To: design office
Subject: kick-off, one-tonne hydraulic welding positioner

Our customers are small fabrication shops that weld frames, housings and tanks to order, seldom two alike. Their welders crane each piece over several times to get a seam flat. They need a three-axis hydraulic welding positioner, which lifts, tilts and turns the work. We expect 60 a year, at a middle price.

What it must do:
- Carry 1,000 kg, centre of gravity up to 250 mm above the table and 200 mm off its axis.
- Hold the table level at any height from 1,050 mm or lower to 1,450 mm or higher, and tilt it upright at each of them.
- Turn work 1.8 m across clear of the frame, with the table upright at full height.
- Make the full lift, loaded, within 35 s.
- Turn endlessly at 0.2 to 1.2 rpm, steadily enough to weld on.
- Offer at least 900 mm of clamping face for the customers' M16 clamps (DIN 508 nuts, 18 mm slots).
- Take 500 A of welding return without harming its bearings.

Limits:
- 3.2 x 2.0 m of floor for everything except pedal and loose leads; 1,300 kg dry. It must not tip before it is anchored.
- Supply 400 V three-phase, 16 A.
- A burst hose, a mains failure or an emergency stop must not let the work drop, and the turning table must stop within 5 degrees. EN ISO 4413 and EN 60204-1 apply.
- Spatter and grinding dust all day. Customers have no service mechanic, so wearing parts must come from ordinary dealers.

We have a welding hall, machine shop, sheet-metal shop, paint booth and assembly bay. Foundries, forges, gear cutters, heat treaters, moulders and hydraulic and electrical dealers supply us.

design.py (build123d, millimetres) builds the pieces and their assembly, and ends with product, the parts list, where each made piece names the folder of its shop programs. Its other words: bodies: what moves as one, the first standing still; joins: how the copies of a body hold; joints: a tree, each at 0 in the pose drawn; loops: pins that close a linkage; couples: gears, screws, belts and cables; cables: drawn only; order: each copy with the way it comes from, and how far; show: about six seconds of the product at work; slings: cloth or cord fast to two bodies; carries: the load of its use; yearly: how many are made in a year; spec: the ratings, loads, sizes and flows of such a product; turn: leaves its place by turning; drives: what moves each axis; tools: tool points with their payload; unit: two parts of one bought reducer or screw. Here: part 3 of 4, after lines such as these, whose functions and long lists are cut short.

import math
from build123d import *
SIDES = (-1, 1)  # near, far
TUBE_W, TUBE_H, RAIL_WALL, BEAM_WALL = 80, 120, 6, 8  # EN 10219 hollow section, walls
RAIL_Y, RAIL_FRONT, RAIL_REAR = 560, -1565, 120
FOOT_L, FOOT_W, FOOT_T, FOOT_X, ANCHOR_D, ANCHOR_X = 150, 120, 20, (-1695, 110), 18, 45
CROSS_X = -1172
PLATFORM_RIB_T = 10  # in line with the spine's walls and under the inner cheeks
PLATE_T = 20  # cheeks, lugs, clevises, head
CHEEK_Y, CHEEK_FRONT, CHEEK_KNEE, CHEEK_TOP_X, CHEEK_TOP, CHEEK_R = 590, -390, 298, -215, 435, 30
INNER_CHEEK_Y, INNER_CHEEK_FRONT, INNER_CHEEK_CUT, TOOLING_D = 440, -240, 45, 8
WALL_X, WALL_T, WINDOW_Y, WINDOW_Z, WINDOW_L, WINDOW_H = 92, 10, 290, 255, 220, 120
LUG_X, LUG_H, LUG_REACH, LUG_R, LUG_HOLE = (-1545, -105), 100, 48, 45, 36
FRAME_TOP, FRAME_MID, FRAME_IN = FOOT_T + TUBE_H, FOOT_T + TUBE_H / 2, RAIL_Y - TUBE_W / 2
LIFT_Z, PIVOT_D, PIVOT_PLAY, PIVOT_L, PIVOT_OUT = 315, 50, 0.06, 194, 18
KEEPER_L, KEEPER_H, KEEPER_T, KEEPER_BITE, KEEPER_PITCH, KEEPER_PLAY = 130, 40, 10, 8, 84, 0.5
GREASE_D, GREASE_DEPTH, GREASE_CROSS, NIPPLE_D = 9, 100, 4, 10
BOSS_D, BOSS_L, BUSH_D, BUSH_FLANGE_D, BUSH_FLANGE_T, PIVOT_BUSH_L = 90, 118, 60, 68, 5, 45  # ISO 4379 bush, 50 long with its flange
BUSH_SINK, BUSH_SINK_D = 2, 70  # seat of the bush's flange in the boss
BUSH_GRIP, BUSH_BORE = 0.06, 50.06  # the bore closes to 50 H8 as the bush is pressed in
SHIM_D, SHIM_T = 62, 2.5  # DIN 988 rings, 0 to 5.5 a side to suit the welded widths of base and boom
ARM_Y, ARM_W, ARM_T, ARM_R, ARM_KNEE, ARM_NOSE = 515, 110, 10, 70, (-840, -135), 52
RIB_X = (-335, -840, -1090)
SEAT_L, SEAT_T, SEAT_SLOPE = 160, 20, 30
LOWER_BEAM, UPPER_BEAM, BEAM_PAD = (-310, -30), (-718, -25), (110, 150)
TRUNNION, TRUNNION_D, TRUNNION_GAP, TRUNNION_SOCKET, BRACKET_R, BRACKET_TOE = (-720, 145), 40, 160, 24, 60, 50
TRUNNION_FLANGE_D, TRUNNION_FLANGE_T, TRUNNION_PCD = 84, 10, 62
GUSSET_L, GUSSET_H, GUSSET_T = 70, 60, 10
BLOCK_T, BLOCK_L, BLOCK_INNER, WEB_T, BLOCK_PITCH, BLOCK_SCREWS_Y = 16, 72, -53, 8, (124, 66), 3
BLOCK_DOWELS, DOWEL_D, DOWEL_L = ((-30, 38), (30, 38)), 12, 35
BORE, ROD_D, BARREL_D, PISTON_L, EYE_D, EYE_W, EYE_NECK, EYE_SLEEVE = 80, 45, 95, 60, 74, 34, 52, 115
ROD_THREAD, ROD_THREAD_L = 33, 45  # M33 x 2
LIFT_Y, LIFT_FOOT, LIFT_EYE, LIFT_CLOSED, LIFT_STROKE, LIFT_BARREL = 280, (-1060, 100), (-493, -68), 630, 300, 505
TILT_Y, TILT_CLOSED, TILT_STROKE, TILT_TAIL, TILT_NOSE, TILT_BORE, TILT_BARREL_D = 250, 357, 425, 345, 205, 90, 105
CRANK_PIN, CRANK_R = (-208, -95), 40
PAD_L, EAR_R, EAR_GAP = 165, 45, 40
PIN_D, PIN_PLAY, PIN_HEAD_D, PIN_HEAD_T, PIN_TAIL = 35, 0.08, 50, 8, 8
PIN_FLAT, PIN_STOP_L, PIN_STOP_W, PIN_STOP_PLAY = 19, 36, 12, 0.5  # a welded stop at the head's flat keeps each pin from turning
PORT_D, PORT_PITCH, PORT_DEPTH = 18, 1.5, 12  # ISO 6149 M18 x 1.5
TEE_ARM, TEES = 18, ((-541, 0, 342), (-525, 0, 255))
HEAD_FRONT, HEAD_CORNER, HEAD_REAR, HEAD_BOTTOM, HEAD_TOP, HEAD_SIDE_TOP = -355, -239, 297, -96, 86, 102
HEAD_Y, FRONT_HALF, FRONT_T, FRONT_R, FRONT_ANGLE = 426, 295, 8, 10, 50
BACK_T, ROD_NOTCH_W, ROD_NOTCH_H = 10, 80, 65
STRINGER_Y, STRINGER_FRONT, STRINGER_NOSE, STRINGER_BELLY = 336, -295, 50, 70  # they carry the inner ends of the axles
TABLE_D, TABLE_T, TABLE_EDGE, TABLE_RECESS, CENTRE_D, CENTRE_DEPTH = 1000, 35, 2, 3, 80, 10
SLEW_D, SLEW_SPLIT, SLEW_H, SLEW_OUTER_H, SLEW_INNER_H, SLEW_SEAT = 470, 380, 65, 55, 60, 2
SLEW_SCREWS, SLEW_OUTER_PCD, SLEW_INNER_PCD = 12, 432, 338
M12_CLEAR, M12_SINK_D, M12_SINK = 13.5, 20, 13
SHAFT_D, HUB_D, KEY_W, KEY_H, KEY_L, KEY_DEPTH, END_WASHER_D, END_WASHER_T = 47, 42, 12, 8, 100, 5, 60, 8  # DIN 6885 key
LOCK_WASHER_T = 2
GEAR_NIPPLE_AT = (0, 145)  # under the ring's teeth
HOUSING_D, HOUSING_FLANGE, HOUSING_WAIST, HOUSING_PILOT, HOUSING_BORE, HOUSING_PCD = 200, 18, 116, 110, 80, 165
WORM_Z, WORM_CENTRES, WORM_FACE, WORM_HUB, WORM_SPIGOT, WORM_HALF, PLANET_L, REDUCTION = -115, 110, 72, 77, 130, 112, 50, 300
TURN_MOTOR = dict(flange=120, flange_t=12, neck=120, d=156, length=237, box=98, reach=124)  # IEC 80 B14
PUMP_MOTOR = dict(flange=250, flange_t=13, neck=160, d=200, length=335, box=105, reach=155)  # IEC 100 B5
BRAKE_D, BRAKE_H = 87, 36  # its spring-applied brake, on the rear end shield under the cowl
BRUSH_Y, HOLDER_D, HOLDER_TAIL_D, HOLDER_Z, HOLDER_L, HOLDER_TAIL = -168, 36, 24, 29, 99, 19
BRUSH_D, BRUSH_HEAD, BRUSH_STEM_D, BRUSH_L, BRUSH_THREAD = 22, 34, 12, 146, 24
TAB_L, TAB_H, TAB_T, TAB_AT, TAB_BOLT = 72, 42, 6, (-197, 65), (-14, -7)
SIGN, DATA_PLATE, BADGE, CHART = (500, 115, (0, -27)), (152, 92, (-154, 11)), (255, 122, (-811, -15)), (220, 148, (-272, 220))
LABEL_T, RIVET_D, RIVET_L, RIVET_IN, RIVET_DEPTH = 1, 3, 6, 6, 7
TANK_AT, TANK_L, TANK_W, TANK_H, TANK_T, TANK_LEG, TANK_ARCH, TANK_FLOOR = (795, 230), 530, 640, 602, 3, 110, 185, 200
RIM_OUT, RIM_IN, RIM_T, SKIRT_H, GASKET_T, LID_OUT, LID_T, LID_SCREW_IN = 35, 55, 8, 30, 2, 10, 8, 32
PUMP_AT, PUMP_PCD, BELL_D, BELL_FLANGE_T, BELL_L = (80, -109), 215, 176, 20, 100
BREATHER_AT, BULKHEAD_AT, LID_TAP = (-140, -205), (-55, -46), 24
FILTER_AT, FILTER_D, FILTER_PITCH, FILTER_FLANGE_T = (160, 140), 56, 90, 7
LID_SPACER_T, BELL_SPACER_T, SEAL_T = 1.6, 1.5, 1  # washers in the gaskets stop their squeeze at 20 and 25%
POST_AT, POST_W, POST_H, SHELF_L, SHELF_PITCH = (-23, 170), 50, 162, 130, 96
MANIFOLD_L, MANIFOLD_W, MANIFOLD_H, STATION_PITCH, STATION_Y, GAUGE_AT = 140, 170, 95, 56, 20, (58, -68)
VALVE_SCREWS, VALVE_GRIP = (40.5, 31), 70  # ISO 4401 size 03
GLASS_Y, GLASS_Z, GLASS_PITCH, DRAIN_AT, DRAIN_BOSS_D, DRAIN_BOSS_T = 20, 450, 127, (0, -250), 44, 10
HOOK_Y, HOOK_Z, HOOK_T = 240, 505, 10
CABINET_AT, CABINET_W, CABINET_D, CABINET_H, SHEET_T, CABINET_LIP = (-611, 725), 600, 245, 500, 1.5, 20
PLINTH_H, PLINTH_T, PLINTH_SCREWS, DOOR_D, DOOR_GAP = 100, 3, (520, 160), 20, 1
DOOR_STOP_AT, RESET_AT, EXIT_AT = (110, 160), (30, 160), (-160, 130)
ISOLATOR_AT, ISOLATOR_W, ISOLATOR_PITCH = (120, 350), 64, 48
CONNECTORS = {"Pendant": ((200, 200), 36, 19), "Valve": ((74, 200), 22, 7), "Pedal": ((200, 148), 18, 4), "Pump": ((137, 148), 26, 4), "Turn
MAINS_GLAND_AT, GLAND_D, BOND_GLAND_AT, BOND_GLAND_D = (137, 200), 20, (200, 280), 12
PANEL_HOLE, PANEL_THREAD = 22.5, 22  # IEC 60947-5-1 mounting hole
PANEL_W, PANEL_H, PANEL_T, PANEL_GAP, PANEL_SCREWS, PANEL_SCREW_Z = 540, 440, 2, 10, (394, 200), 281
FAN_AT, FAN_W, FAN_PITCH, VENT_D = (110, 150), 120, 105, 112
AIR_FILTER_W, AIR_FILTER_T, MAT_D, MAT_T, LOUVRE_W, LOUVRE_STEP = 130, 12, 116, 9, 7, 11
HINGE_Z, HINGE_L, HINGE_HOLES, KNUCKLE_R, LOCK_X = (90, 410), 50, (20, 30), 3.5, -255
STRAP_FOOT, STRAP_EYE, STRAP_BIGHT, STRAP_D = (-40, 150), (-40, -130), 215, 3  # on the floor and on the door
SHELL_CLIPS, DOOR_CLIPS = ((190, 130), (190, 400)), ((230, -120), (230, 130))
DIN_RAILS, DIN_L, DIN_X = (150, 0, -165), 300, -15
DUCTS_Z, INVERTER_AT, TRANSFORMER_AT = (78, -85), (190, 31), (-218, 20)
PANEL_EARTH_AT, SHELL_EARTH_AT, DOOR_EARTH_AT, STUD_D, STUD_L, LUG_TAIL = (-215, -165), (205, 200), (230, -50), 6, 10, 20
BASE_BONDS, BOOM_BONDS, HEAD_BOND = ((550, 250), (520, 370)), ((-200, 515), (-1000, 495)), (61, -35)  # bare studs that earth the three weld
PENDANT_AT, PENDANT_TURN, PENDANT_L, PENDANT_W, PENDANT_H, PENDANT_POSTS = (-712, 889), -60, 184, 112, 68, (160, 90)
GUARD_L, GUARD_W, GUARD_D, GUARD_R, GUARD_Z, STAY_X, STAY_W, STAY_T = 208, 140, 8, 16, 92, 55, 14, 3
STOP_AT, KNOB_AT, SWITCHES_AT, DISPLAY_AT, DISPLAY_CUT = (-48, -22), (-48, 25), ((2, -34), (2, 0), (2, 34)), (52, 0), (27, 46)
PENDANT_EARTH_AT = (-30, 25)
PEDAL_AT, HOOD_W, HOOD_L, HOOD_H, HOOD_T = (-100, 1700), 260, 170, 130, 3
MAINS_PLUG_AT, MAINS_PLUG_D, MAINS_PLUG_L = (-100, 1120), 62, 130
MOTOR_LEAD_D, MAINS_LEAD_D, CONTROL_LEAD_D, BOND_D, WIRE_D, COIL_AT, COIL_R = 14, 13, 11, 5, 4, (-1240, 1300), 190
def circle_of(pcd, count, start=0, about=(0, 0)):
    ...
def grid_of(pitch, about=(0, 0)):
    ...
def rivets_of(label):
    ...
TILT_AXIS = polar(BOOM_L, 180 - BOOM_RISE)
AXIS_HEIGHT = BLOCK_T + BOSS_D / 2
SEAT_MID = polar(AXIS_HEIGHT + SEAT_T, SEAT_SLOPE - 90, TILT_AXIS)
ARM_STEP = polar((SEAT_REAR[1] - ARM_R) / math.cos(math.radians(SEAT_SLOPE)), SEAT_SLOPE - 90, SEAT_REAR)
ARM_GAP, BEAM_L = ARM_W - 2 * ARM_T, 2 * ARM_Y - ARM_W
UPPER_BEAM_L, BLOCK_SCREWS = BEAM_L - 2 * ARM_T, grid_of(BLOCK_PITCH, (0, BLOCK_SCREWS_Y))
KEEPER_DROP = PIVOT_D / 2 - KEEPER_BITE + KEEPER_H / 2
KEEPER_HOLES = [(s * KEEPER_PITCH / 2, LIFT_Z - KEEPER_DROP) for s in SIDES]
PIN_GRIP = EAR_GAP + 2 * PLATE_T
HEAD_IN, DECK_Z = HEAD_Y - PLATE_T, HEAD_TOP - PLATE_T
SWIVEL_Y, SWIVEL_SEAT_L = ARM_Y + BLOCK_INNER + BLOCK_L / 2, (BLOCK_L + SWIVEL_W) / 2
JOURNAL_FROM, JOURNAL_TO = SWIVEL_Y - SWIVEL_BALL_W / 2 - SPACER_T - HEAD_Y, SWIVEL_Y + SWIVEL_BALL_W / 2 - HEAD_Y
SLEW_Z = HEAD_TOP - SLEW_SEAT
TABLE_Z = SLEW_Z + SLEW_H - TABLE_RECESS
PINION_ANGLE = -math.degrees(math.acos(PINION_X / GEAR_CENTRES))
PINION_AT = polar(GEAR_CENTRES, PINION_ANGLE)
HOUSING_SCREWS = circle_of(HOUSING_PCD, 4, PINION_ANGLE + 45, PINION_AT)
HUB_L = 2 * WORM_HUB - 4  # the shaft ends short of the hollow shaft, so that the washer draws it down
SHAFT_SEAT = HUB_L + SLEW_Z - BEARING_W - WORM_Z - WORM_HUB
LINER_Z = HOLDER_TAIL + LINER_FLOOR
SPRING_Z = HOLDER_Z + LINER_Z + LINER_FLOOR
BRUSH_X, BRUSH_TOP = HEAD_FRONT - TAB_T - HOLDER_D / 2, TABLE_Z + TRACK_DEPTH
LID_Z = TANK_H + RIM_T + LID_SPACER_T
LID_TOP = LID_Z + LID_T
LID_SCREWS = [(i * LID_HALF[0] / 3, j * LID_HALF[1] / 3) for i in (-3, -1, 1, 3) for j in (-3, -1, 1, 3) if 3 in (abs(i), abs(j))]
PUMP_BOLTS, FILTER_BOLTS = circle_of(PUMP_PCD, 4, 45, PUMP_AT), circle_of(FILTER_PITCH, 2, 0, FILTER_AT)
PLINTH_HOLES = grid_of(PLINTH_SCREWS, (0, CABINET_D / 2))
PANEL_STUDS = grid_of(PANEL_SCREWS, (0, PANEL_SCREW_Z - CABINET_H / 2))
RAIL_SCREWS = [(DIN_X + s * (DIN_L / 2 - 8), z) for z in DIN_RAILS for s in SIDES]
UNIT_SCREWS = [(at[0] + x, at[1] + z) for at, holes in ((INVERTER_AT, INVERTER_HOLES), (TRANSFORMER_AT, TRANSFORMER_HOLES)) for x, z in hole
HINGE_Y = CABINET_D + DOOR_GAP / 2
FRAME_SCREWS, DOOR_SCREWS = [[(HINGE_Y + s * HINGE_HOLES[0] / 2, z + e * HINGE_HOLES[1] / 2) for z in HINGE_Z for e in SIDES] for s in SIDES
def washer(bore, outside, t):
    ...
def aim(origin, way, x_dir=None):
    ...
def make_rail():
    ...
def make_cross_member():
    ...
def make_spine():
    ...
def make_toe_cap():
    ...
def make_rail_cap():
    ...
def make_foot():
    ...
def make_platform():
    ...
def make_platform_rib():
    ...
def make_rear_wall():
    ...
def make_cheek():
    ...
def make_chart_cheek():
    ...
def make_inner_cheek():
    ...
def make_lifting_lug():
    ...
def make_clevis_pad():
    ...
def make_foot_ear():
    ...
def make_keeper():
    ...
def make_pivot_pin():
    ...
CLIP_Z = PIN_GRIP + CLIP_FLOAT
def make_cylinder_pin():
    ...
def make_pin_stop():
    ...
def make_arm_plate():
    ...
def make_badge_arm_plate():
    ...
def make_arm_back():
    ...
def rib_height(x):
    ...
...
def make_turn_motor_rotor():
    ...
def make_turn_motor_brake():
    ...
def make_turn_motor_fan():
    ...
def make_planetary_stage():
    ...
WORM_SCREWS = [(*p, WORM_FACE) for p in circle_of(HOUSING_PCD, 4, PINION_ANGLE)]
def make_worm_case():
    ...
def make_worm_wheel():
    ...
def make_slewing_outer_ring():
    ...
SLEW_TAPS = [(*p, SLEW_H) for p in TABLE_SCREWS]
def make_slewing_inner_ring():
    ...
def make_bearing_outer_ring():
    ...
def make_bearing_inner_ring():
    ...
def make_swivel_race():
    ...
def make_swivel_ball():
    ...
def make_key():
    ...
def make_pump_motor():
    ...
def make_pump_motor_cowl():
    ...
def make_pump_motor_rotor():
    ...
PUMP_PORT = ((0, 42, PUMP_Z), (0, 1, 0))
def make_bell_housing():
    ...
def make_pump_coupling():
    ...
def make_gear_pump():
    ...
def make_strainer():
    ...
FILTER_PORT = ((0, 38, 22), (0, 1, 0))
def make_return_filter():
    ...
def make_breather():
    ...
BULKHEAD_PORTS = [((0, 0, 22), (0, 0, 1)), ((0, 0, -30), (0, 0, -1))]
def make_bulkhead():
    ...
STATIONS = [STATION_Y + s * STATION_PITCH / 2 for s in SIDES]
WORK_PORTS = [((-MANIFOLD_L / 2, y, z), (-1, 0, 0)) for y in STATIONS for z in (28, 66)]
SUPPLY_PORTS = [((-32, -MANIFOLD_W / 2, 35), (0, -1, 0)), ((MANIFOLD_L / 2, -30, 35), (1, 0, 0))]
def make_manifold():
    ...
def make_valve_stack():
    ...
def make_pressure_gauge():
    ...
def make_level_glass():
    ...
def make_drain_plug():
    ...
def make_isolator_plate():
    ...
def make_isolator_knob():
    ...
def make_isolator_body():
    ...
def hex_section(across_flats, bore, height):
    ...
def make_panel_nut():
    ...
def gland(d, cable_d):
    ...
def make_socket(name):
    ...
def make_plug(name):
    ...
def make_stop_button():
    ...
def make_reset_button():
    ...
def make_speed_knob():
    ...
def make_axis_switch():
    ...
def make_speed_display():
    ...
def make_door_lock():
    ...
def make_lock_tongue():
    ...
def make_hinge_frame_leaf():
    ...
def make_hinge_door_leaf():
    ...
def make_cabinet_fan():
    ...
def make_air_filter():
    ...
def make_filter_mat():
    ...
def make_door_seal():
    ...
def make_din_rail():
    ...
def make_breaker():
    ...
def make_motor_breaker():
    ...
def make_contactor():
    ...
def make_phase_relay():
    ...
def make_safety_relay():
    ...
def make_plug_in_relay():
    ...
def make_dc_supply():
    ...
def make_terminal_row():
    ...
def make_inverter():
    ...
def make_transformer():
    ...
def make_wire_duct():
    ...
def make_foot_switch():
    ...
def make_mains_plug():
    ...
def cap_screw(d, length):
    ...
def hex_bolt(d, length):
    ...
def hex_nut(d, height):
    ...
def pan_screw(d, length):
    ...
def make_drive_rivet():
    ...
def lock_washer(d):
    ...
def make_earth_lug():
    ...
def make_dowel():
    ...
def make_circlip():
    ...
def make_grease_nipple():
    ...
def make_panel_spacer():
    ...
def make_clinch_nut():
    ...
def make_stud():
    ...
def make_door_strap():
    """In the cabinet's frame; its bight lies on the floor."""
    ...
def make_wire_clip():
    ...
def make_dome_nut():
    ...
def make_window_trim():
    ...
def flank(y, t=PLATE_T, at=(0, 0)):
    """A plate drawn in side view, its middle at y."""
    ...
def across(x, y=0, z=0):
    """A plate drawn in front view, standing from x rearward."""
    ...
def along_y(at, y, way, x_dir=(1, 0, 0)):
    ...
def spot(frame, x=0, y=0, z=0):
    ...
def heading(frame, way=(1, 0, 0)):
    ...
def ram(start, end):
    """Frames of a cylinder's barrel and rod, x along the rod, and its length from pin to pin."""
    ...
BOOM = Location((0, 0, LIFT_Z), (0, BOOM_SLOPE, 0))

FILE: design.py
HEAD = Pos(*spot(BOOM, TILT_AXIS[0], 0, TILT_AXIS[1]))
SEATS = [BOOM * Location((SEAT_MID[0], s * ARM_Y, SEAT_MID[1]), (0, -SEAT_SLOPE, 0)) for s in SIDES]
SEAT_PLATES = [seat * Rot(0, 0, 90 - 90 * s) for seat, s in zip(SEATS, SIDES)]  # y outward
BLOCKS = [seat * Pos(0, 0, SEAT_T) for seat in SEAT_PLATES]
BLOCK_UP = heading(SEATS[0], (0, 0, 1))
BARRELS = [HEAD * along_y((0, 0), s * (ARM_Y + BLOCK_INNER), s, BLOCK_UP) for s in SIDES]
SWIVELS, AXLES = [p * Pos(0, 0, BLOCK_L / 2) for p in BARRELS], [HEAD * along_y((0, 0), s * HEAD_Y, s) for s in SIDES]
WEBS_Y = (BLOCK_INNER + WEB_T / 2, BLOCK_INNER + BLOCK_L - WEB_T / 2)
PIVOTS = [along_y((0, LIFT_Z), s * (CHEEK_Y + PLATE_T / 2 + PIVOT_OUT - PIVOT_L), s, (0, 0, -1)) for s in SIDES]
KEEPER_BOLTS = [along_y(p, s * (CHEEK_Y + PLATE_T / 2 + KEEPER_T), s) for s in SIDES for p in KEEPER_HOLES]
LIFT_BARRELS, LIFT_RODS, LIFT_LENGTHS = zip(*[ram((LIFT_FOOT[0], s * LIFT_Y, LIFT_FOOT[1]), spot(BOOM, LIFT_EYE[0], s * LIFT_Y, LIFT_EYE[1])) for s in SIDES])
TILT_BARREL, TILT_ROD, TILT_LENGTH = ram(spot(BOOM, TRUNNION[0], TILT_Y, TRUNNION[1]), spot(HEAD, CRANK_PIN[0], TILT_Y, CRANK_PIN[1]))
EAR_Y = (EAR_GAP + PLATE_T) / 2
PINS = [frame * along_y(at, s * y - PIN_GRIP / 2, 1, flat)
        for frame, at, y, sides, flat in ((Pos(), LIFT_FOOT, LIFT_Y, SIDES, (-1, 0, 0)), (BOOM, LIFT_EYE, LIFT_Y, SIDES, (1, 0, 0)), (HEAD, CRANK_PIN, TILT_Y, (1,), (0, 0, 1))) for s in sides]
EYE_BALLS, TILT_EYE = [p * Pos(0, 0, PIN_GRIP / 2) for p in PINS], TILT_ROD * Rot(180, 0, 0)
EYE_NIPPLES = [eye * aim(*EYE_NIPPLE) for eye in (*LIFT_BARRELS, *LIFT_RODS, TILT_EYE)]
TRUNNION_PINS = [BOOM * along_y(TRUNNION, TILT_Y + s * (TRUNNION_GAP / 2 + PLATE_T), -s) for s in SIDES]
SHOES = [BOOM * across(BEAM_FRONT - GUSSET_T, y, UPPER_BEAM[1]) for y in SHOES_Y]
SLEW, TABLE = HEAD * Pos(0, 0, SLEW_Z), HEAD * Pos(0, 0, TABLE_Z)
WORM = HEAD * Pos(*PINION_AT, WORM_Z)
WHEEL = WORM * Rot(0, 0, PINION_ANGLE)
HOUSING, SHAFT = WHEEL * Pos(0, 0, WORM_FACE), WHEEL * Pos(0, 0, WORM_HUB - HUB_L)
MOTOR = WORM * aim((-WORM_HALF - PLANET_L, -WORM_CENTRES, 0), (1, 0, 0), (0, -1, 1))
BRUSH, BRUSH_BOLT = HEAD * Pos(BRUSH_X, BRUSH_Y, 0), HEAD * aim((HEAD_FRONT - TAB_T, *TAB_HOLE), (-1, 0, 0))
LABELS = [(HEAD * across(HEAD_FRONT - LABEL_T), SIGN), (HEAD * flank(-HEAD_Y - LABEL_T / 2, LABEL_T), DATA_PLATE),
          (BOOM * flank(-ARM_Y - ARM_W / 2 - LABEL_T / 2, LABEL_T), BADGE), (flank(-CHEEK_Y - PLATE_T / 2 - LABEL_T / 2, LABEL_T), CHART)]
TANK = Pos(*TANK_AT, 0)
LID = TANK * Pos(0, 0, LID_TOP)
BELL, FILTER = LID * Pos(*PUMP_AT, BELL_SPACER_T + BELL_FLANGE_T), LID * Pos(*FILTER_AT)
PUMP = BELL * Rot(180, 0, 0)
MANIFOLD = LID * Pos(*POST_AT, POST_H + LID_T)
STACKS = [MANIFOLD * Pos(0, y, MANIFOLD_H) for y in STATIONS]
TEE_FRAMES = [Location(at, (0, 35, 0)) for at in TEES]
CABINET = Pos(*CABINET_AT, PLINTH_H)
ISOLATOR = CABINET * aim((-CABINET_W / 2, *ISOLATOR_AT), (-1, 0, 0), (0, -1, 0))
FAN = CABINET * aim((CABINET_W / 2 - SHEET_T, *FAN_AT), (-1, 0, 0), (0, -1, 0))
DOOR = CABINET * Location((0, DOOR_Y, CABINET_H / 2), (90, 0, 0))
LOCK, DOOR_STOP, RESET, DOOR_VENT = [CABINET * aim((x, DOOR_Y, CABINET_H / 2 + z), (0, 1, 0), (1, 0, 0)) for x, z in ((LOCK_X, 0), DOOR_STOP_AT, RESET_AT, EXIT_AT)]
VENTS = [CABINET * across(CABINET_W / 2, *FAN_AT), DOOR_VENT]
PANEL_Y = SHEET_T + PANEL_GAP + PANEL_T
PENDANT = Location((*PENDANT_AT, PLINTH_H + CABINET_H), (0, 0, PENDANT_TURN))
MAINS_PLUG = aim((*MAINS_PLUG_AT, MAINS_PLUG_D / 2), (1, 0, 0))
FACE = PENDANT * Pos(0, 0, PENDANT_H + SHEET_T)
SOCKETS = {name: CABINET * aim((-CABINET_W / 2, *at), (-1, 0, 0)) for name, (at, _, _) in CONNECTORS.items()}
MAINS_GLAND, BOND_GLAND = CABINET * aim((-CABINET_W / 2, *MAINS_GLAND_AT), (-1, 0, 0)), CABINET * across(CABINET_W / 2, *BOND_GLAND_AT)
PENDANT_GLAND = PENDANT * aim((-PENDANT_L / 2, 0, PENDANT_GLAND_Z), (-1, 0, 0))
CONTROLS = [FACE * Pos(*p) for p in (STOP_AT, KNOB_AT, *SWITCHES_AT)]
HOSE_ENDS = [frame * aim(*port) for frame, ports in (
    (LIFT_BARRELS[0], valve_ports(*NEAR_VALVE)), (LIFT_BARRELS[1], valve_ports(*FAR_VALVE)), (TILT_BARREL, valve_ports(*TILT_VALVE)),
    (TEE_FRAMES[0], TEE_PORTS), (TEE_FRAMES[1], TEE_PORTS), (MANIFOLD, WORK_PORTS + SUPPLY_PORTS),
    (LID * Pos(*BULKHEAD_AT), BULKHEAD_PORTS), (FILTER, [FILTER_PORT]), (BELL, [PUMP_PORT])) for port in ports]


def on_panel(x, z):
    return CABINET * aim((x, PANEL_Y, CABINET_H / 2 + z), (0, 1, 0), (-1, 0, 0))


def on_rail(row, *places):
    return [on_panel(DIN_X + x, DIN_RAILS[row]) for x in places]


BREAKERS, DC_SUPPLY = on_rail(0, -100, -46, 8), on_rail(0, 90)[0]
CONTACTORS, PHASE_RELAY, RELAYS, TERMINALS = on_rail(1, 60, 12), on_rail(1, 110)[0], on_rail(1, -32, -62, -92, -122), on_rail(2, 0)[0]
INVERTER, TRANSFORMER, SAFETY_RELAY = on_panel(*INVERTER_AT), on_panel(*TRANSFORMER_AT), on_rail(2, 120)[0]
EARTHS = [(on_panel(*PANEL_EARTH_AT), PANEL_T), (CABINET * aim((CABINET_W / 2 - SHEET_T, *SHELL_EARTH_AT), (-1, 0, 0), (0, 0, -1)), SHEET_T),
          (DOOR * Location((*DOOR_EARTH_AT, SHEET_T), (0, 0, -90)), SHEET_T), (PENDANT * Location((*PENDANT_EARTH_AT, SHEET_T), (0, 0, 180)), SHEET_T)]
BONDS = ([aim((WALL_X + WALL_T, *at), (1, 0, 0), (0, 0, s)) for at, s in zip(BASE_BONDS, SIDES)] + [BOOM * Location((*at, ARM_R), (0, 0, turn)) for at, turn in zip(BOOM_BONDS, (0, 180))]
         + [HEAD * along_y(HEAD_BOND, HEAD_Y, 1, (-2, 0, -1))])
WIRE_CLIPS = [CABINET * aim((CABINET_W / 2 - SHEET_T, *at), (-1, 0, 0), (0, 0, -1)) for at in SHELL_CLIPS] + [DOOR * Location((*at, SHEET_T), (0, 0, 90)) for at in DOOR_CLIPS]
STRAP_STUDS = [CABINET * Pos(*STRAP_FOOT), DOOR * Pos(*STRAP_EYE)]
CLINCH_NUTS = ([on_panel(*p) * Location((0, 0, -PANEL_T), (180, 0, 0)) for p in RAIL_SCREWS + UNIT_SCREWS]
               + [CABINET * aim((CABINET_W / 2 - SHEET_T, *p), (-1, 0, 0)) for p in FRAME_SCREWS + DOOR_SCREWS])


def at_each(places, part):
    return [place * part for place in places]


def on_points(frame, points, z=0, turn=Rot()):
    return [frame * Pos(x, y, z) * turn for x, y in points]


OVER = Rot(180, 0, 0)
BEHIND = Pos(0, 0, -SHEET_T) * OVER  # a nut's place behind the sheet

if __name__ == "__main__":
    assembly = Compound(children=[
        *at_each([Pos(RAIL_FRONT, s * RAIL_Y, FRAME_MID) for s in SIDES], make_rail()),  # Rail
        *at_each([Pos(RAIL_FRONT, s * RAIL_Y, FRAME_MID) for s in SIDES], make_toe_cap()),  # Toe cap
        *at_each([across(RAIL_REAR, s * RAIL_Y, FRAME_MID) for s in SIDES], make_rail_cap()),  # Rail cap
        *at_each([Location((x, s * RAIL_Y, 0), (0, 0, 180 * (x < 0))) for x in FOOT_X for s in SIDES], make_foot()),  # Foot
        Location((CROSS_X, -FRAME_IN, FRAME_MID), (0, 0, 90)) * make_cross_member(),  # Cross member-1
        Pos(CROSS_X + TUBE_W / 2, 0, FRAME_MID) * make_spine(),  # Spine-1
        Pos(0, 0, FOOT_T) * make_platform(),  # Platform-1
        *at_each([flank(s * y, PLATFORM_RIB_T, (0, FOOT_T)) for y in ((TUBE_W - PLATFORM_RIB_T) / 2, INNER_CHEEK_Y) for s in SIDES], make_platform_rib()),  # Platform rib
        across(WALL_X) * make_rear_wall(),  # Rear wall-1
        across(WALL_X + WALL_T / 2, WINDOW_Y, WINDOW_Z) * make_window_trim(),  # Window trim-1
        flank(-CHEEK_Y) * make_chart_cheek(),  # Chart cheek-1
        flank(CHEEK_Y) * make_cheek(),  # Cheek-1

        *at_each([flank(s * INNER_CHEEK_Y) for s in SIDES], make_inner_cheek()),  # Inner cheek
        *at_each([aim((x - s * PLATE_T / 2, s * (RAIL_Y + TUBE_W / 2), FRAME_MID), (s, 0, 0), (0, s, 0)) for x in LUG_X for s in SIDES], make_lifting_lug()),  # Lifting lug
        *at_each([across(CROSS_X + TUBE_W / 2, s * LIFT_Y, FRAME_MID) for s in SIDES] + [BOOM * across(LOWER_BEAM[0] - TUBE_W / 2 - PLATE_T, s * LIFT_Y, LOWER_BEAM[1]) for s in SIDES], make_clevis_pad()),  # Clevis pad
        *at_each([flank(s * LIFT_Y + e * EAR_Y, at=(CROSS_X + TUBE_W / 2 + PLATE_T, FRAME_MID)) for s in SIDES for e in SIDES], make_foot_ear()),  # Foot ear
        *at_each(PIVOTS, make_pivot_pin()),  # Pivot pin
        *at_each([flank(s * (CHEEK_Y + (PLATE_T + KEEPER_T) / 2), KEEPER_T, (0, LIFT_Z - KEEPER_DROP)) for s in SIDES], make_keeper()),  # Keeper
        *at_each(KEEPER_BOLTS, lock_washer(12)),  # Keeper washer
        *at_each([p * Pos(0, 0, LOCK_WASHER_T) for p in KEEPER_BOLTS], hex_bolt(12, 25)),  # Keeper bolt
        *at_each([p * Pos(0, 0, PIVOT_L) for p in PIVOTS] + [b * Pos(0, SWIVEL_Y - ARM_Y, AXIS_HEIGHT + BOSS_D / 2) for b in BLOCKS] + [HEAD * Pos(*GEAR_NIPPLE_AT, DECK_Z) * OVER] + EYE_NIPPLES, make_grease_nipple()),  # Grease nipple
        *at_each(PINS, make_cylinder_pin()),  # Cylinder pin
        *at_each([p * Pos(PIN_FLAT + PIN_STOP_PLAY + PIN_STOP_W / 2, 0, -PIN_HEAD_T) for p in PINS], make_pin_stop()),  # Pin stop
        *at_each([p * Pos(0, 0, CLIP_Z + 0.05) for p in PINS], make_circlip()),  # Circlip
        BOOM * flank(-ARM_Y - (ARM_W - ARM_T) / 2, ARM_T) * make_badge_arm_plate(),  # Badge arm plate-1
        *at_each([BOOM * flank(s * ARM_Y + e * (ARM_W - ARM_T) / 2, ARM_T) for s, e in ((-1, 1), (1, -1), (1, 1))], make_arm_plate()),  # Arm plate
        *at_each([BOOM * Pos(ARM_STEP[0] / 2, s * ARM_Y, ARM_R - ARM_T) for s in SIDES], make_arm_back()),  # Arm back
        *at_each([BOOM * across(RIB_X[0] - ARM_T / 2, s * ARM_Y, ARM_R - ARM_T - rib_height(RIB_X[0]) / 2) for s in SIDES], make_rear_rib()),  # Rear rib
        *at_each([BOOM * across(RIB_X[1] - ARM_T / 2, s * ARM_Y, ARM_R - ARM_T - rib_height(RIB_X[1]) / 2) for s in SIDES], make_knee_rib()),  # Knee rib
        *at_each([BOOM * across(RIB_X[2] - ARM_T / 2, s * ARM_Y, ARM_R - ARM_T - rib_height(RIB_X[2]) / 2) for s in SIDES], make_front_rib()),  # Front rib
        *at_each([seat * across(-SEAT_L / 2, 0, -ARM_NOSE / 2) for seat in SEATS], make_arm_nose()),  # Arm nose
        *at_each(SEAT_PLATES, make_block_seat()),  # Block seat
        *at_each([BOOM * flank(s * ARM_Y, BOSS_L) for s in SIDES], make_pivot_boss()),  # Pivot boss
        *at_each([BOOM * along_y((0, 0), s * ARM_Y + e * (BOSS_L / 2 - BUSH_SINK), -e) for s in SIDES for e in SIDES], make_pivot_bush()),  # Pivot bush
        *at_each([BOOM * along_y((0, 0), s * ARM_Y + e * (BOSS_L / 2 - BUSH_SINK + BUSH_FLANGE_T), e) for s in SIDES for e in SIDES], washer(BUSH_BORE, SHIM_D, SHIM_T)),  # Pivot shim
        BOOM * Location((LOWER_BEAM[0], -BEAM_L / 2, LOWER_BEAM[1]), (0, 0, 90)) * make_boom_beam(),  # Boom beam-1
        BOOM * Location((UPPER_BEAM[0], -UPPER_BEAM_L / 2, UPPER_BEAM[1]), (0, 0, 90)) * make_upper_beam(),  # Upper beam-1
        *at_each([BOOM * flank(s * (BEAM_L - ARM_T) / 2, ARM_T, UPPER_BEAM) for s in SIDES], make_beam_pad()),  # Beam pad
        *at_each([BOOM * flank(s * LIFT_Y + e * EAR_Y, at=(LOWER_BEAM[0] - TUBE_W / 2 - PLATE_T, LOWER_BEAM[1])) for s in SIDES for e in SIDES], make_boom_ear()),  # Boom ear
        *at_each([BOOM * flank(TILT_Y + s * (TRUNNION_GAP + PLATE_T) / 2) for s in SIDES], make_trunnion_bracket()),  # Trunnion bracket
        *at_each([BOOM * aim((UPPER_BEAM[0] - s * GUSSET_T / 2, TILT_Y + s * (TRUNNION_GAP / 2 + PLATE_T), BEAM_TOP), (s, 0, 0), (0, s, 0)) for s in SIDES], make_bracket_gusset()),  # Bracket gusset
        *at_each(SHOES, make_bracket_shoe()),  # Bracket shoe
        *at_each([shoe * aim((-s * GUSSET_L / 2, -s * GUSSET_T / 2, 0), (0, s, 0), (s, 0, 0)) for shoe, s in zip(SHOES, SIDES)], make_shoe_gusset()),  # Shoe gusset
        *at_each([p for shoe in SHOES for p in on_points(shoe, SHOE_HOLES, 0, OVER)], hex_bolt(12, 20)),  # Shoe bolt
        *at_each(TRUNNION_PINS, make_trunnion_pin()),  # Trunnion pin
        *at_each([p for pin in TRUNNION_PINS for p in on_points(pin, circle_of(TRUNNION_PCD, 4, 45), -TRUNNION_FLANGE_T, OVER)], cap_screw(8, 25)),  # Trunnion screw
        *at_each(BLOCKS, make_block_base()),  # Block base
        *at_each([b * Location((0, y, 0), (0, 0, turn)) * flank(0, WEB_T, (0, BLOCK_T)) for b in BLOCKS for y in WEBS_Y for turn in (0, 180)], make_block_web()),  # Block web
        *at_each(BARRELS, make_block_barrel()),  # Block barrel
        *at_each(SWIVELS, make_swivel_race()),  # Swivel race
        *at_each(SWIVELS, make_swivel_ball()),  # Swivel ball
        *at_each([p for b in BLOCKS for p in on_points(b, BLOCK_DOWELS, -SEAT_T)], make_dowel()),  # Dowel
        *at_each([p for b in BLOCKS for p in on_points(b, BLOCK_SCREWS, BLOCK_T)], cap_screw(12, 35)),  # Block screw
        *at_each(LIFT_BARRELS, make_lift_barrel()),  # Lift barrel
        *at_each(LIFT_RODS, make_lift_rod()),  # Lift rod
        *at_each(LIFT_RODS, make_rod_eye()),  # Lift rod eye
        *at_each(EYE_BALLS[:4], make_eye_ball()),  # Lift eye ball
        LIFT_BARRELS[0] * make_near_lift_valve(),  # Near lift valve-1
        LIFT_BARRELS[1] * make_far_lift_valve(),  # Far lift valve-1
        TILT_BARREL * make_tilt_barrel(),  # Tilt barrel-1
        TILT_ROD * make_tilt_rod(),  # Tilt rod-1
        TILT_EYE * make_rod_eye(),  # Tilt rod eye-1
        EYE_BALLS[4] * make_eye_ball(),  # Tilt eye ball-1
        *at_each([TILT_BARREL * along_y((0, 0), s * (TRUNNION_GAP / 2 - 1), -s) for s in SIDES], make_trunnion_bush()),  # Trunnion bush
        TILT_BARREL * make_tilt_valve(),  # Tilt valve-1
        *at_each(TEE_FRAMES, make_hose_tee()),  # Hose tee
        *at_each(HOSE_ENDS, make_hose_end()),  # Hose end
        HEAD * Pos(0, 0, DECK_Z) * make_deck(),  # Deck-1
        HEAD * flank(PLATE_T / 2 - HEAD_Y) * make_data_head_side(),  # Data head side-1
        HEAD * flank(HEAD_Y - PLATE_T / 2) * make_head_side(),  # Head side-1
        HEAD * make_head_front(),  # Head front-1
        HEAD * across(HEAD_REAR - BACK_T) * make_head_back(),  # Head back-1
        *at_each([HEAD * flank(s * STRINGER_Y, BACK_T) for s in SIDES], make_head_stringer()),  # Head stringer
        *at_each([HEAD * flank(TILT_Y + e * EAR_Y) for e in SIDES], make_crank_ear()),  # Crank ear
        *at_each(AXLES, make_stub_axle()),  # Stub axle
        *at_each([p * Pos(0, 0, JOURNAL_FROM) for p in AXLES], make_axle_spacer()),  # Axle spacer
        HOUSING * make_pinion_housing(),  # Pinion housing-1
        *at_each(on_points(HEAD, HOUSING_SCREWS, HEAD_TOP - M12_SINK), cap_screw(12, 25)),  # Housing screw
        *at_each(on_points(HOUSING, circle_of(HOUSING_PCD, 4), HOUSING_FLANGE), cap_screw(12, 35)),  # Reducer screw
        WORM * make_worm_case(),  # Worm case-1
        WHEEL * make_worm_wheel(),  # Worm wheel-1
        MOTOR * make_planetary_stage(),  # Planetary stage-1
        MOTOR * make_turn_motor(),  # Turn motor-1
        MOTOR * make_turn_motor_cowl(),  # Turn motor cowl-1
        MOTOR * Pos(0, 0, TURN_MOTOR["d"] / 2 - TURN_MOTOR["length"] - BRAKE_H) * make_turn_motor_brake(),  # Turn motor brake-1
        MOTOR * Pos(0, 0, 2 - TURN_MOTOR["length"]) * make_turn_motor_fan(),  # Turn motor fan-1
        MOTOR * make_turn_motor_rotor(),  # Turn motor rotor-1
        SHAFT * make_pinion_shaft(),  # Pinion shaft-1
        SHAFT * Pos(HUB_D / 2 - KEY_DEPTH, 0, HUB_L / 2) * make_key(),  # Key-1
        SHAFT * Pos(0, 0, SHAFT_SEAT) * make_bearing_inner_ring(),  # Bearing inner ring-1
        SHAFT * Pos(0, 0, SHAFT_SEAT) * make_bearing_outer_ring(),  # Bearing outer ring-1
        WHEEL * Pos(0, 0, -WORM_HUB - END_WASHER_T) * make_end_washer(),  # End washer-1
        WHEEL * Pos(0, 0, -WORM_HUB - END_WASHER_T) * OVER * lock_washer(12),  # Lock washer-1
        WHEEL * Pos(0, 0, -WORM_HUB - END_WASHER_T - LOCK_WASHER_T) * OVER * cap_screw(12, 35),  # Shaft screw-1
        SLEW * make_slewing_outer_ring(),  # Slewing outer ring-1
        SLEW * make_slewing_inner_ring(),  # Slewing inner ring-1
        *at_each(on_points(SLEW, circle_of(SLEW_OUTER_PCD, SLEW_SCREWS, 15), SLEW_OUTER_H - M12_SINK), cap_screw(12, 60)),  # Ring screw
        TABLE * make_table(),  # Table-1
        *at_each(on_points(TABLE, TABLE_SCREWS, TABLE_T - M12_SINK), cap_screw(12, 35)),  # Table screw
        BRUSH * Pos(0, 0, HOLDER_Z) * make_brush_holder(),  # Brush holder-1
        HEAD * across(HEAD_FRONT - TAB_T, *TAB_AT) * make_brush_tab(),  # Brush tab-1
        BRUSH_BOLT * lock_washer(8),  # Brush washer-1
        BRUSH_BOLT * Pos(0, 0, LOCK_WASHER_T) * hex_bolt(8, 16),  # Brush bolt-1
        BRUSH * Pos(0, 0, HOLDER_Z + LINER_Z) * make_brush_liner(),  # Brush liner-1
        BRUSH * Pos(0, 0, SPRING_Z) * make_brush_spring(),  # Brush spring-1
        BRUSH * Pos(0, 0, BRUSH_TOP) * make_brush(),  # Brush-1
        *at_each([BRUSH * Pos(0, 0, BRUSH_TOP - BRUSH_L + z) for z in (14, 8)], hex_nut(12, 6)),  # Brush nut
        LABELS[0][0] * make_warning_sign(),  # Warning sign-1
        LABELS[1][0] * make_data_plate(),  # Data plate-1
        LABELS[2][0] * make_badge(),  # Badge-1
        LABELS[3][0] * make_load_chart(),  # Load chart-1
        *at_each(on_points(LABELS[0][0], rivets_of(SIGN), 0, OVER) + [p for frame, label in LABELS[1:] for p in on_points(frame, rivets_of(label), LABEL_T)], make_drive_rivet()),  # Drive rivet
        TANK * make_tank_front(),  # Tank front-1
        TANK * Rot(0, 0, 180) * make_tank_back(),  # Tank back-1
        TANK * Pos(0, 0, TANK_FLOOR) * make_tank_floor(),  # Tank floor-1
        TANK * Pos(*DRAIN_AT, TANK_FLOOR - DRAIN_BOSS_T) * make_drain_boss(),  # Drain boss-1
        TANK * Pos(*DRAIN_AT, TANK_FLOOR - DRAIN_BOSS_T) * OVER * make_drain_plug(),  # Drain plug-1
        TANK * Pos(0, 0, TANK_H) * make_tank_rim(),  # Tank rim-1
        *at_each([TANK * Location((0, 0, TANK_H - SKIRT_H), (0, 0, turn)) for turn in (0, 180)], make_rim_skirt()),  # Rim skirt
        *at_each([TANK * Rot(0, 0, turn) * flank(s * HOOK_Y, HOOK_T, (TANK_L / 2, HOOK_Z)) for turn in (0, 180) for s in SIDES], make_tank_hook()),  # Tank hook
        TANK * aim((-TANK_L / 2, GLASS_Y, GLASS_Z), (-1, 0, 0), (0, 0, 1)) * make_level_glass(),  # Level glass-1
        *at_each([TANK * across(TANK_T - TANK_L / 2, *p) for p in GLASS_HOLES], hex_nut(10, 8.4)),  # Glass nut
        TANK * Pos(0, 0, TANK_H + RIM_T) * make_lid_gasket(),  # Lid gasket-1
        *at_each(on_points(TANK, LID_SCREWS, TANK_H + RIM_T), washer(8.4, 16, LID_SPACER_T)),  # Lid spacer
        TANK * Pos(0, 0, LID_Z) * make_tank_lid(),  # Tank lid-1
        *at_each(on_points(LID, LID_SCREWS) + on_points(LID, FILTER_BOLTS, FILTER_FLANGE_T), washer(8.7, 14, SEAL_T)),  # Bonded seal
        *at_each(on_points(LID, LID_SCREWS, SEAL_T), hex_bolt(8, 20)),  # Lid bolt
        LID * aim((*POST_AT, 0), (1, 0, 0), (0, 0, 1)) * make_valve_post(),  # Valve post-1
        LID * Pos(*POST_AT, POST_H) * make_valve_shelf(),  # Valve shelf-1
        MANIFOLD * make_manifold(),  # Manifold-1
        *at_each(STACKS, make_valve_stack()),  # Valve stack
        *at_each([p for stack in STACKS for p in on_points(stack, grid_of(VALVE_SCREWS), VALVE_GRIP)], cap_screw(5, 80)),  # Valve screw
        MANIFOLD * Pos(*GAUGE_AT, MANIFOLD_H) * Rot(0, 0, 90) * make_pressure_gauge(),  # Pressure gauge-1
        *at_each(on_points(MANIFOLD, grid_of((SHELF_PITCH, SHELF_PITCH)), -LID_T, OVER), hex_bolt(8, 20)),  # Manifold bolt
        PUMP * make_pump_motor(),  # Pump motor-1
        PUMP * make_pump_motor_cowl(),  # Pump motor cowl-1
        PUMP * make_pump_motor_rotor(),  # Pump motor rotor-1
        BELL * make_bell_housing(),  # Bell housing-1
        BELL * make_pump_coupling(),  # Pump coupling-1
        BELL * make_gear_pump(),  # Gear pump-1
        BELL * make_strainer(),  # Strainer-1
        LID * Pos(*PUMP_AT) * make_bell_gasket(),  # Bell gasket-1
        *at_each(on_points(LID, PUMP_BOLTS), washer(13, 19, BELL_SPACER_T)),  # Bell spacer
        *at_each(on_points(LID, PUMP_BOLTS, BELL_SPACER_T + BELL_FLANGE_T + PUMP_MOTOR["flange_t"]), hex_bolt(12, 55)),  # Pump bolt
        *at_each(on_points(LID, PUMP_BOLTS, -LID_T, OVER), make_dome_nut()),  # Pump nut
        LID * Pos(*BREATHER_AT) * make_breather(),  # Breather-1
        LID * Pos(*BULKHEAD_AT) * make_bulkhead(),  # Bulkhead-1
        FILTER * make_return_filter(),  # Return filter-1
        *at_each(on_points(LID, FILTER_BOLTS, FILTER_FLANGE_T + SEAL_T), hex_bolt(8, 16)),  # Filter bolt
        CABINET * Pos(0, CABINET_D / 2, 0) * OVER * make_plinth(),  # Plinth-1
        CABINET * make_cabinet_shell(),  # Cabinet shell-1
        CABINET * Pos(0, CABINET_D / 2, 0) * make_cabinet_floor(),  # Cabinet floor-1
        CABINET * Location((0, CABINET_D / 2, CABINET_H), (0, 180, 0)) * make_cabinet_roof(),  # Cabinet roof-1
        *at_each([CABINET * along_y((0, CABINET_H / 2), CABINET_D, 1, (s, 0, 0)) for s in SIDES], make_door_rim()),  # Door rim
        *at_each(on_points(CABINET, PLINTH_HOLES, SHEET_T), pan_screw(6, 10)),  # Plinth screw
        *at_each(on_points(CABINET, PLINTH_HOLES, -PLINTH_T, OVER), hex_nut(6, 5.2)),  # Plinth nut
        DOOR * make_cabinet_door(),  # Cabinet door-1
        DOOR * Pos(0, 0, SHEET_T) * make_door_seal(),  # Door seal-1
        *at_each([CABINET * across(CABINET_W / 2, HINGE_Y, z) for z in HINGE_Z], make_hinge_frame_leaf()),  # Hinge frame leaf
        *at_each([CABINET * across(CABINET_W / 2, HINGE_Y, z) for z in HINGE_Z], make_hinge_door_leaf()),  # Hinge door leaf
        *at_each([CABINET * across(CABINET_W / 2 + 2, *p) for p in FRAME_SCREWS + DOOR_SCREWS], pan_screw(4, 6)),  # Hinge screw
        *at_each(CLINCH_NUTS, make_clinch_nut()),  # Clinch nut
        *at_each(STRAP_STUDS, make_stud()),  # Strap stud
        CABINET * make_door_strap(),  # Door strap-1
        *at_each([p * Pos(0, 0, SHEET_T + STRAP_D) for p in STRAP_STUDS], hex_nut(6, 5.2)),  # Strap nut
        *at_each(WIRE_CLIPS, make_wire_clip()),  # Wire clip
        LOCK * make_door_lock(),  # Door lock-1
        LOCK * make_lock_tongue(),  # Lock tongue-1
        RESET * make_reset_button(),  # Reset button-1
        ISOLATOR * make_isolator_plate(),  # Isolator plate-1
        ISOLATOR * make_isolator_knob(),  # Isolator knob-1
        ISOLATOR * make_isolator_body(),  # Isolator body-1
        *at_each(on_points(ISOLATOR, grid_of((ISOLATOR_PITCH, ISOLATOR_PITCH)), 12), pan_screw(4, 25)),  # Isolator screw
        FAN * make_cabinet_fan(),  # Cabinet fan-1
        *at_each(VENTS, make_air_filter()),  # Air filter
        *at_each(VENTS, make_filter_mat()),  # Filter mat
        *at_each(on_points(VENTS[0], grid_of((FAN_PITCH, FAN_PITCH)), AIR_FILTER_T), pan_screw(4, 25)),  # Fan screw
        *at_each(on_points(VENTS[1], grid_of((FAN_PITCH, FAN_PITCH)), AIR_FILTER_T), pan_screw(4, 20)),  # Vent screw
        *at_each(on_points(VENTS[1], grid_of((FAN_PITCH, FAN_PITCH)), 0, BEHIND), hex_nut(4, 3.2)),  # Vent nut
        SOCKETS["Pendant"] * make_socket("Pendant"),  # Pendant socket-1
        SOCKETS["Pendant"] * make_plug("Pendant"),  # Pendant plug-1
        SOCKETS["Valve"] * make_socket("Valve"),  # Valve socket-1
        SOCKETS["Valve"] * make_plug("Valve"),  # Valve plug-1
        SOCKETS["Pedal"] * make_socket("Pedal"),  # Pedal socket-1
        SOCKETS["Pedal"] * make_plug("Pedal"),  # Pedal plug-1
        SOCKETS["Pump"] * make_socket("Pump"),  # Pump socket-1
        SOCKETS["Pump"] * make_plug("Pump"),  # Pump plug-1
        SOCKETS["Turn"] * make_socket("Turn"),  # Turn socket-1
        SOCKETS["Turn"] * make_plug("Turn"),  # Turn plug-1
        MAINS_GLAND * gland(GLAND_D, MAINS_LEAD_D),  # Mains gland-1
        PENDANT_GLAND * gland(GLAND_D, CONTROL_LEAD_D),  # Pendant gland-1
        BOND_GLAND * gland(BOND_GLAND_D, BOND_D),  # Bond gland-1
        *at_each([MAINS_GLAND * BEHIND, PENDANT_GLAND * BEHIND], hex_section(24, GLAND_D, 5)),  # Gland nut
        BOND_GLAND * BEHIND * hex_section(15, BOND_GLAND_D, 5),  # Bond gland nut-1
        *at_each([p * BEHIND for p in (*SOCKETS.values(), *CONTROLS, LOCK, DOOR_STOP, RESET)], make_panel_nut()),  # Panel nut
        CABINET * flank(PANEL_Y - PANEL_T / 2, PANEL_T, (0, CABINET_H / 2)) * make_gear_panel(),  # Gear panel-1
        *at_each([CABINET * along_y((x, z + CABINET_H / 2), 0, -1) for x, z in PANEL_STUDS], pan_screw(6, 20)),  # Panel screw
        *at_each([CABINET * along_y((x, z + CABINET_H / 2), SHEET_T, 1) for x, z in PANEL_STUDS], make_panel_spacer()),  # Panel spacer
        *at_each([on_panel(*p) for p in PANEL_STUDS], hex_nut(6, 5.2)),  # Gear panel nut
        *at_each([on_panel(DIN_X, z) for z in DIN_RAILS], make_din_rail()),  # DIN rail
        *at_each([on_panel(DIN_X, z) for z in DUCTS_Z], make_wire_duct()),  # Wire duct
        *at_each([on_panel(*p) * Pos(0, 0, 1) for p in RAIL_SCREWS], pan_screw(4, 6)),  # Rail screw
        *at_each([on_panel(*p) * Pos(0, 0, 3) for p in UNIT_SCREWS], pan_screw(4, 8)),  # Gear screw
        *at_each([face * Pos(0, 0, -t) for face, t in EARTHS], make_stud()),  # Earth stud
        *at_each([face for face, _ in EARTHS], make_earth_lug()),  # Earth lug
        *at_each([face * Pos(0, 0, 1) for face, _ in EARTHS], hex_nut(6, 5.2)),  # Earth nut

        *at_each(BONDS, make_stud()),  # Bond stud
        *at_each(BONDS, make_earth_lug()),  # Bond lug
        *at_each([face * Pos(0, 0, 1) for face in BONDS], hex_nut(6, 5.2)),  # Bond nut
        BREAKERS[0] * make_breaker(),  # Control breaker-1
        BREAKERS[1] * make_motor_breaker(),  # Motor breaker-1
        BREAKERS[2] * make_breaker(),  # Inverter breaker-1
        DC_SUPPLY * make_dc_supply(),  # DC supply-1
        *at_each(CONTACTORS, make_contactor()),  # Contactor
        PHASE_RELAY * make_phase_relay(),  # Phase relay-1
        SAFETY_RELAY * make_safety_relay(),  # Safety relay-1
        *at_each(RELAYS, make_plug_in_relay()),  # Valve relay
        TERMINALS * make_terminal_row(),  # Terminal row-1
        INVERTER * make_inverter(),  # Inverter-1
        TRANSFORMER * make_transformer(),  # Transformer-1
        PENDANT * make_pendant_case(),  # Pendant case-1
        PENDANT * Pos(0, 0, PENDANT_H) * make_pendant_face(),  # Pendant face-1
        PENDANT * Pos(0, 0, GUARD_Z) * make_pendant_guard(),  # Pendant guard-1
        *at_each([PENDANT * Rot(0, 0, turn) * Pos(s * STAY_X, PENDANT_W / 2, GUARD_Z - GUARD_D / 2) for turn in (0, 180) for s in SIDES], make_guard_stay()),  # Guard stay
        *at_each(on_points(PENDANT, grid_of(PENDANT_POSTS), SHEET_T), make_pendant_post()),  # Pendant post
        *at_each(on_points(FACE, grid_of(PENDANT_POSTS)), pan_screw(4, 8)),  # Face screw
        *at_each([CONTROLS[0], DOOR_STOP], make_stop_button()),  # Stop button
        CONTROLS[1] * make_speed_knob(),  # Speed knob-1
        *at_each(CONTROLS[2:], make_axis_switch()),  # Axis switch
        FACE * Pos(*DISPLAY_AT) * make_speed_display(),  # Speed display-1
        Pos(*PEDAL_AT, 0) * make_foot_switch(),  # Foot switch-1
        MAINS_PLUG * make_mains_plug(),  # Mains plug-1
    ])


# ---------------------------------------------------------------- the product
BLUE, BLACK, GREY, TEAL = "#0a78c8 paint", "black paint", "#d9dad4 paint", "#0d7fb4 paint"
MOTOR_GREEN, MOTOR_TEAL, ZINC, PLASTIC, RUBBER = "#55655c paint", "#3c747c paint", "zinc steel", "black plastic", "black rubber"
S235, S355, DC01, ALUMINIUM = "mild steel S235", "structural steel S355", "steel DC01", "aluminium 5052-H32"
UP, DOWN, FORE, AFT, NEAR, FAR = [0, 0, 1], [0, 0, -1], [-1, 0, 0], [1, 0, 0], [0, -1, 0], [0, 1, 0]


def made(material, finish, *names):
    return {name: {"folder": name.lower().replace(" ", "_"), "material": material, "finish": finish} for name in names}


def bought(name, finish, material, grams, threads=()):
    return {"bought": name, "finish": finish, "material": material, "grams": grams, **({"threads": list(threads)} if threads else {})}


def inside_threads(ports, d=PORT_D, pitch=PORT_PITCH, depth=PORT_DEPTH + 2):
    return [{"male": False, "d": d, "pitch": pitch, "from": list(at), "to": list(Vector(at) - Vector(way) * depth)} for at, way in ports]


def outside_thread(d, pitch, length, at=(0, 0)):
    return [{"male": True, "d": d, "pitch": pitch, "from": [*at, 0], "to": [*at, -length]}]


def connector(name, rating):
    _, thread, poles = CONNECTORS[name]
    kind, ring = f"keyed circular connector M{thread} x 1.5, {poles} poles, {rating}, IP65", {"d": thread, "pitch": 1.5, "from": [0, 0, 5], "to": [0, 0, 16]}
    return {f"{name} socket": bought(kind + ", panel socket", PLASTIC, "PA6", thread + 5, PANEL_MOUNT + [{"male": True, **ring}]),
            f"{name} plug": bought(kind + ", cable plug", PLASTIC, "PA6", 2 * thread, [{"male": False, **ring}])}


def n(name, *numbers):
    return [f"{name}-{k}" for k in numbers]


def each(name, last, first=1):
    return n(name, *range(first, last + 1))


def one(*names):
    return [f"{name}-1" for name in names]


LIFT_CYLINDER = "hydraulic cylinder 80/45 x 300, 16 MPa, with spherical bearing eyes 35 and counterbalance valve"
TILT_CYLINDER = "hydraulic trunnion cylinder 90/45 x 425, 16 MPa, with PTFE-lined trunnion bushes, spherical bearing eye 35 and double counterbalance valve"
GEARMOTOR = ("planetary-worm gearbox size 110, 300:1, self-locking at rest, with inverter-duty IEC 80 motor 400 V 0.75 kW, "
             "its spring-applied brake 4 N m 230 V 20 W with rectifier, forced fan 230 V 20 W, PTC and cable gland")
SLEWING_RING = "sealed four-point slewing bearing 470 x 65, internal gear module 5, 58 teeth"
BEARING = "sealed spherical roller bearing BS2-2210 50 x 90 x 28"
SWIVEL = "spherical plain bearing GE 50 ES-2RS, 50 x 75 x 35"
PUMP_SET = "pump set: IEC 100 motor 400 V 2.2 kW, bell housing, coupling, gear pump 5 cm3, suction strainer"
VALVE_SET = "two-station manifold ISO 4401-03 with check valve, relief valve 16 MPa and gauge"
ISOLATOR_SET, FILTER_SET = "rotary isolator switch 400 V 25 A, lockable", "cabinet air filter 130 x 130 with its mat, IP54"
CONNECTOR_RATINGS = {"Pendant": "60 V 5 A", "Valve": "60 V 5 A", "Pedal": "60 V 5 A", "Pump": "500 V 16 A, leading earth", "Turn": "500 V 10 A, leading earth, screened"}
HINGE, CAM_LOCK = "butt hinge 50 x 36", "quarter-turn cabinet lock 22 mm"
PANEL_MOUNT, EYE_GREASE = outside_thread(PANEL_THREAD, 1, 10), inside_threads([EYE_NIPPLE], NIPPLE_D, 1, 8)
EYE_TAP = inside_threads([ROD_SHOULDER], ROD_THREAD, 2, ROD_THREAD_L + 4) + EYE_GREASE
ROD_END = [{"male": True, "d": ROD_THREAD, "pitch": 2, "from": [-EYE_SLEEVE, 0, 0], "to": [ROD_THREAD_L - EYE_SLEEVE, 0, 0]}]

PIECES = {
    **made(S355, BLUE, "Rail", "Cross member", "Spine", "Chart cheek", "Cheek", "Inner cheek", "Clevis pad", "Foot ear", "Lifting lug",
           "Badge arm plate", "Arm plate", "Arm back", "Rear rib", "Knee rib", "Front rib", "Arm nose", "Block seat", "Pivot boss", "Boom beam", "Upper beam", "Beam pad", "Boom ear",
           "Trunnion bracket", "Bracket gusset", "Bracket shoe", "Shoe gusset", "Block base", "Block web", "Block barrel",
           "Deck", "Data head side", "Head side", "Head back", "Head stringer", "Crank ear", "Pin stop", "Pinion housing"),
    **made(S235, BLUE, "Toe cap", "Rail cap", "Foot", "Platform", "Platform rib", "Rear wall", "Keeper", "Head front", "Brush holder", "Brush tab"),
    **made("alloy steel 42CrMo4", BLUE, "Pivot pin"),
    **made("alloy steel 42CrMo4", "blackened steel", "Pinion shaft"),
    **made("steel C45", BLUE, "Cylinder pin", "Trunnion pin", "Stub axle"),
    **made(S235, ZINC, "End washer"),
    **made("steel C45", "steel", "Axle spacer"),
    **made(S355, "blackened steel", "Table"),
    **made("phenolic laminate", "#6b4423 plastic", "Brush liner"),
    **made("copper", "copper", "Brush"),
    **made("spring steel", "spring steel", "Brush spring"),
    **made(ALUMINIUM, "#f2c200 paint", "Warning sign"),
    **made(ALUMINIUM, BLACK, "Badge"),
    **made(ALUMINIUM, "aluminium", "Data plate", "Load chart"),
    **made(S235, TEAL, "Tank front", "Tank back", "Tank floor", "Drain boss", "Tank rim", "Rim skirt", "Tank hook", "Tank lid", "Valve post", "Valve shelf"),
    **made("rubber NBR", RUBBER, "Lid gasket", "Bell gasket"),
    **made(S235, BLACK, "Plinth"),
    **made(DC01, GREY, "Cabinet shell", "Cabinet floor", "Cabinet roof", "Door rim", "Cabinet door"),
    **made(DC01, "white paint", "Pendant case"),
    **made(DC01, BLACK, "Pendant face"),
    **made("galvanised steel DX51D", ZINC, "Gear panel"),
    **made(S235, "white paint", "Pendant guard", "Guard stay", "Pendant post"),
    "Lift barrel": bought(LIFT_CYLINDER, BLUE, "steel", 12000, EYE_GREASE),
    "Lift rod": bought(LIFT_CYLINDER, "chrome", "steel", 7000, ROD_END),
    "Lift rod eye": bought(LIFT_CYLINDER, BLUE, "steel", 1900, EYE_TAP),
    "Lift eye ball": bought(LIFT_CYLINDER, "steel", "steel", 160),
    "Near lift valve": bought(LIFT_CYLINDER, BLACK, "steel", 1900, inside_threads(valve_ports(*NEAR_VALVE))),
    "Far lift valve": bought(LIFT_CYLINDER, BLACK, "steel", 1900, inside_threads(valve_ports(*FAR_VALVE))),
    "Tilt barrel": bought(TILT_CYLINDER, BLUE, "steel", 19500),
    "Tilt rod": bought(TILT_CYLINDER, "chrome", "steel", 9700, ROD_END),
    "Tilt rod eye": bought(TILT_CYLINDER, BLUE, "steel", 1900, EYE_TAP),
    "Tilt eye ball": bought(TILT_CYLINDER, "steel", "steel", 160),
    "Trunnion bush": bought(TILT_CYLINDER, "steel", "steel", 40),
    "Tilt valve": bought(TILT_CYLINDER, BLACK, "steel", 2400, inside_threads(valve_ports(*TILT_VALVE))),
    "Hose tee": bought("hydraulic tee M18 x 1.5, 25 MPa", ZINC, "steel", 130, inside_threads(TEE_PORTS)),
    "Hose end": bought("swaged swivel hose end M18 x 1.5 for compact hose ISO 11237 R17 DN8, 21 MPa", ZINC, "steel", 75, outside_thread(PORT_D, PORT_PITCH, PORT_DEPTH)),
    "Worm case": bought(GEARMOTOR, BLUE, "cast iron", 24000, inside_threads([(p, UP) for p in WORM_SCREWS], 12, 1.75, 22)),
    "Worm wheel": bought(GEARMOTOR, "steel", "steel", 8500),
    "Planetary stage": bought(GEARMOTOR, MOTOR_GREEN, "steel", 3200),
    "Turn motor": bought(GEARMOTOR, MOTOR_GREEN, "aluminium", 7400),
    "Turn motor cowl": bought(GEARMOTOR, MOTOR_GREEN, "steel", 400),
    "Turn motor brake": bought(GEARMOTOR, "steel", "steel", 800),
    "Turn motor fan": bought(GEARMOTOR, PLASTIC, "PA6", 400),
    "Turn motor rotor": bought(GEARMOTOR, "steel", "steel", 3800),
    "Slewing outer ring": bought(SLEWING_RING, "blackened steel", "steel", 22000),
    "Slewing inner ring": bought(SLEWING_RING, "blackened steel", "steel", 21000, inside_threads([(p, UP) for p in SLEW_TAPS], 12, 1.75, 24)),
    "Bearing outer ring": bought(BEARING, "steel", "steel", 280),
    "Bearing inner ring": bought(BEARING, "steel", "steel", 420),
    "Swivel race": bought(SWIVEL, "steel", "steel", 270),
    "Swivel ball": bought(SWIVEL, "steel", "steel", 290),
    "Pivot bush": bought("flanged bronze bush ISO 4379 F 50 x 60 x 50, flange 68 x 5", "phosphor bronze", "phosphor bronze", 415),
    "Pivot shim": bought("pack of shim rings DIN 988 50 x 62", "steel", "steel", 20),
    "Key": bought("parallel key DIN 6885 A 12 x 8 x 100", "steel", "steel", 73),
    "Pump motor": bought(PUMP_SET, MOTOR_TEAL, "aluminium", 15000),
    "Pump motor cowl": bought(PUMP_SET, MOTOR_TEAL, "steel", 630),
    "Pump motor rotor": bought(PUMP_SET, "steel", "steel", 5400),
    "Bell housing": bought(PUMP_SET, TEAL, "aluminium", 2600),
    "Pump coupling": bought(PUMP_SET, "aluminium", "aluminium", 500),
    "Gear pump": bought(PUMP_SET, "aluminium", "aluminium", 2600, inside_threads([PUMP_PORT])),
    "Strainer": bought(PUMP_SET, "stainless steel", "steel", 250),
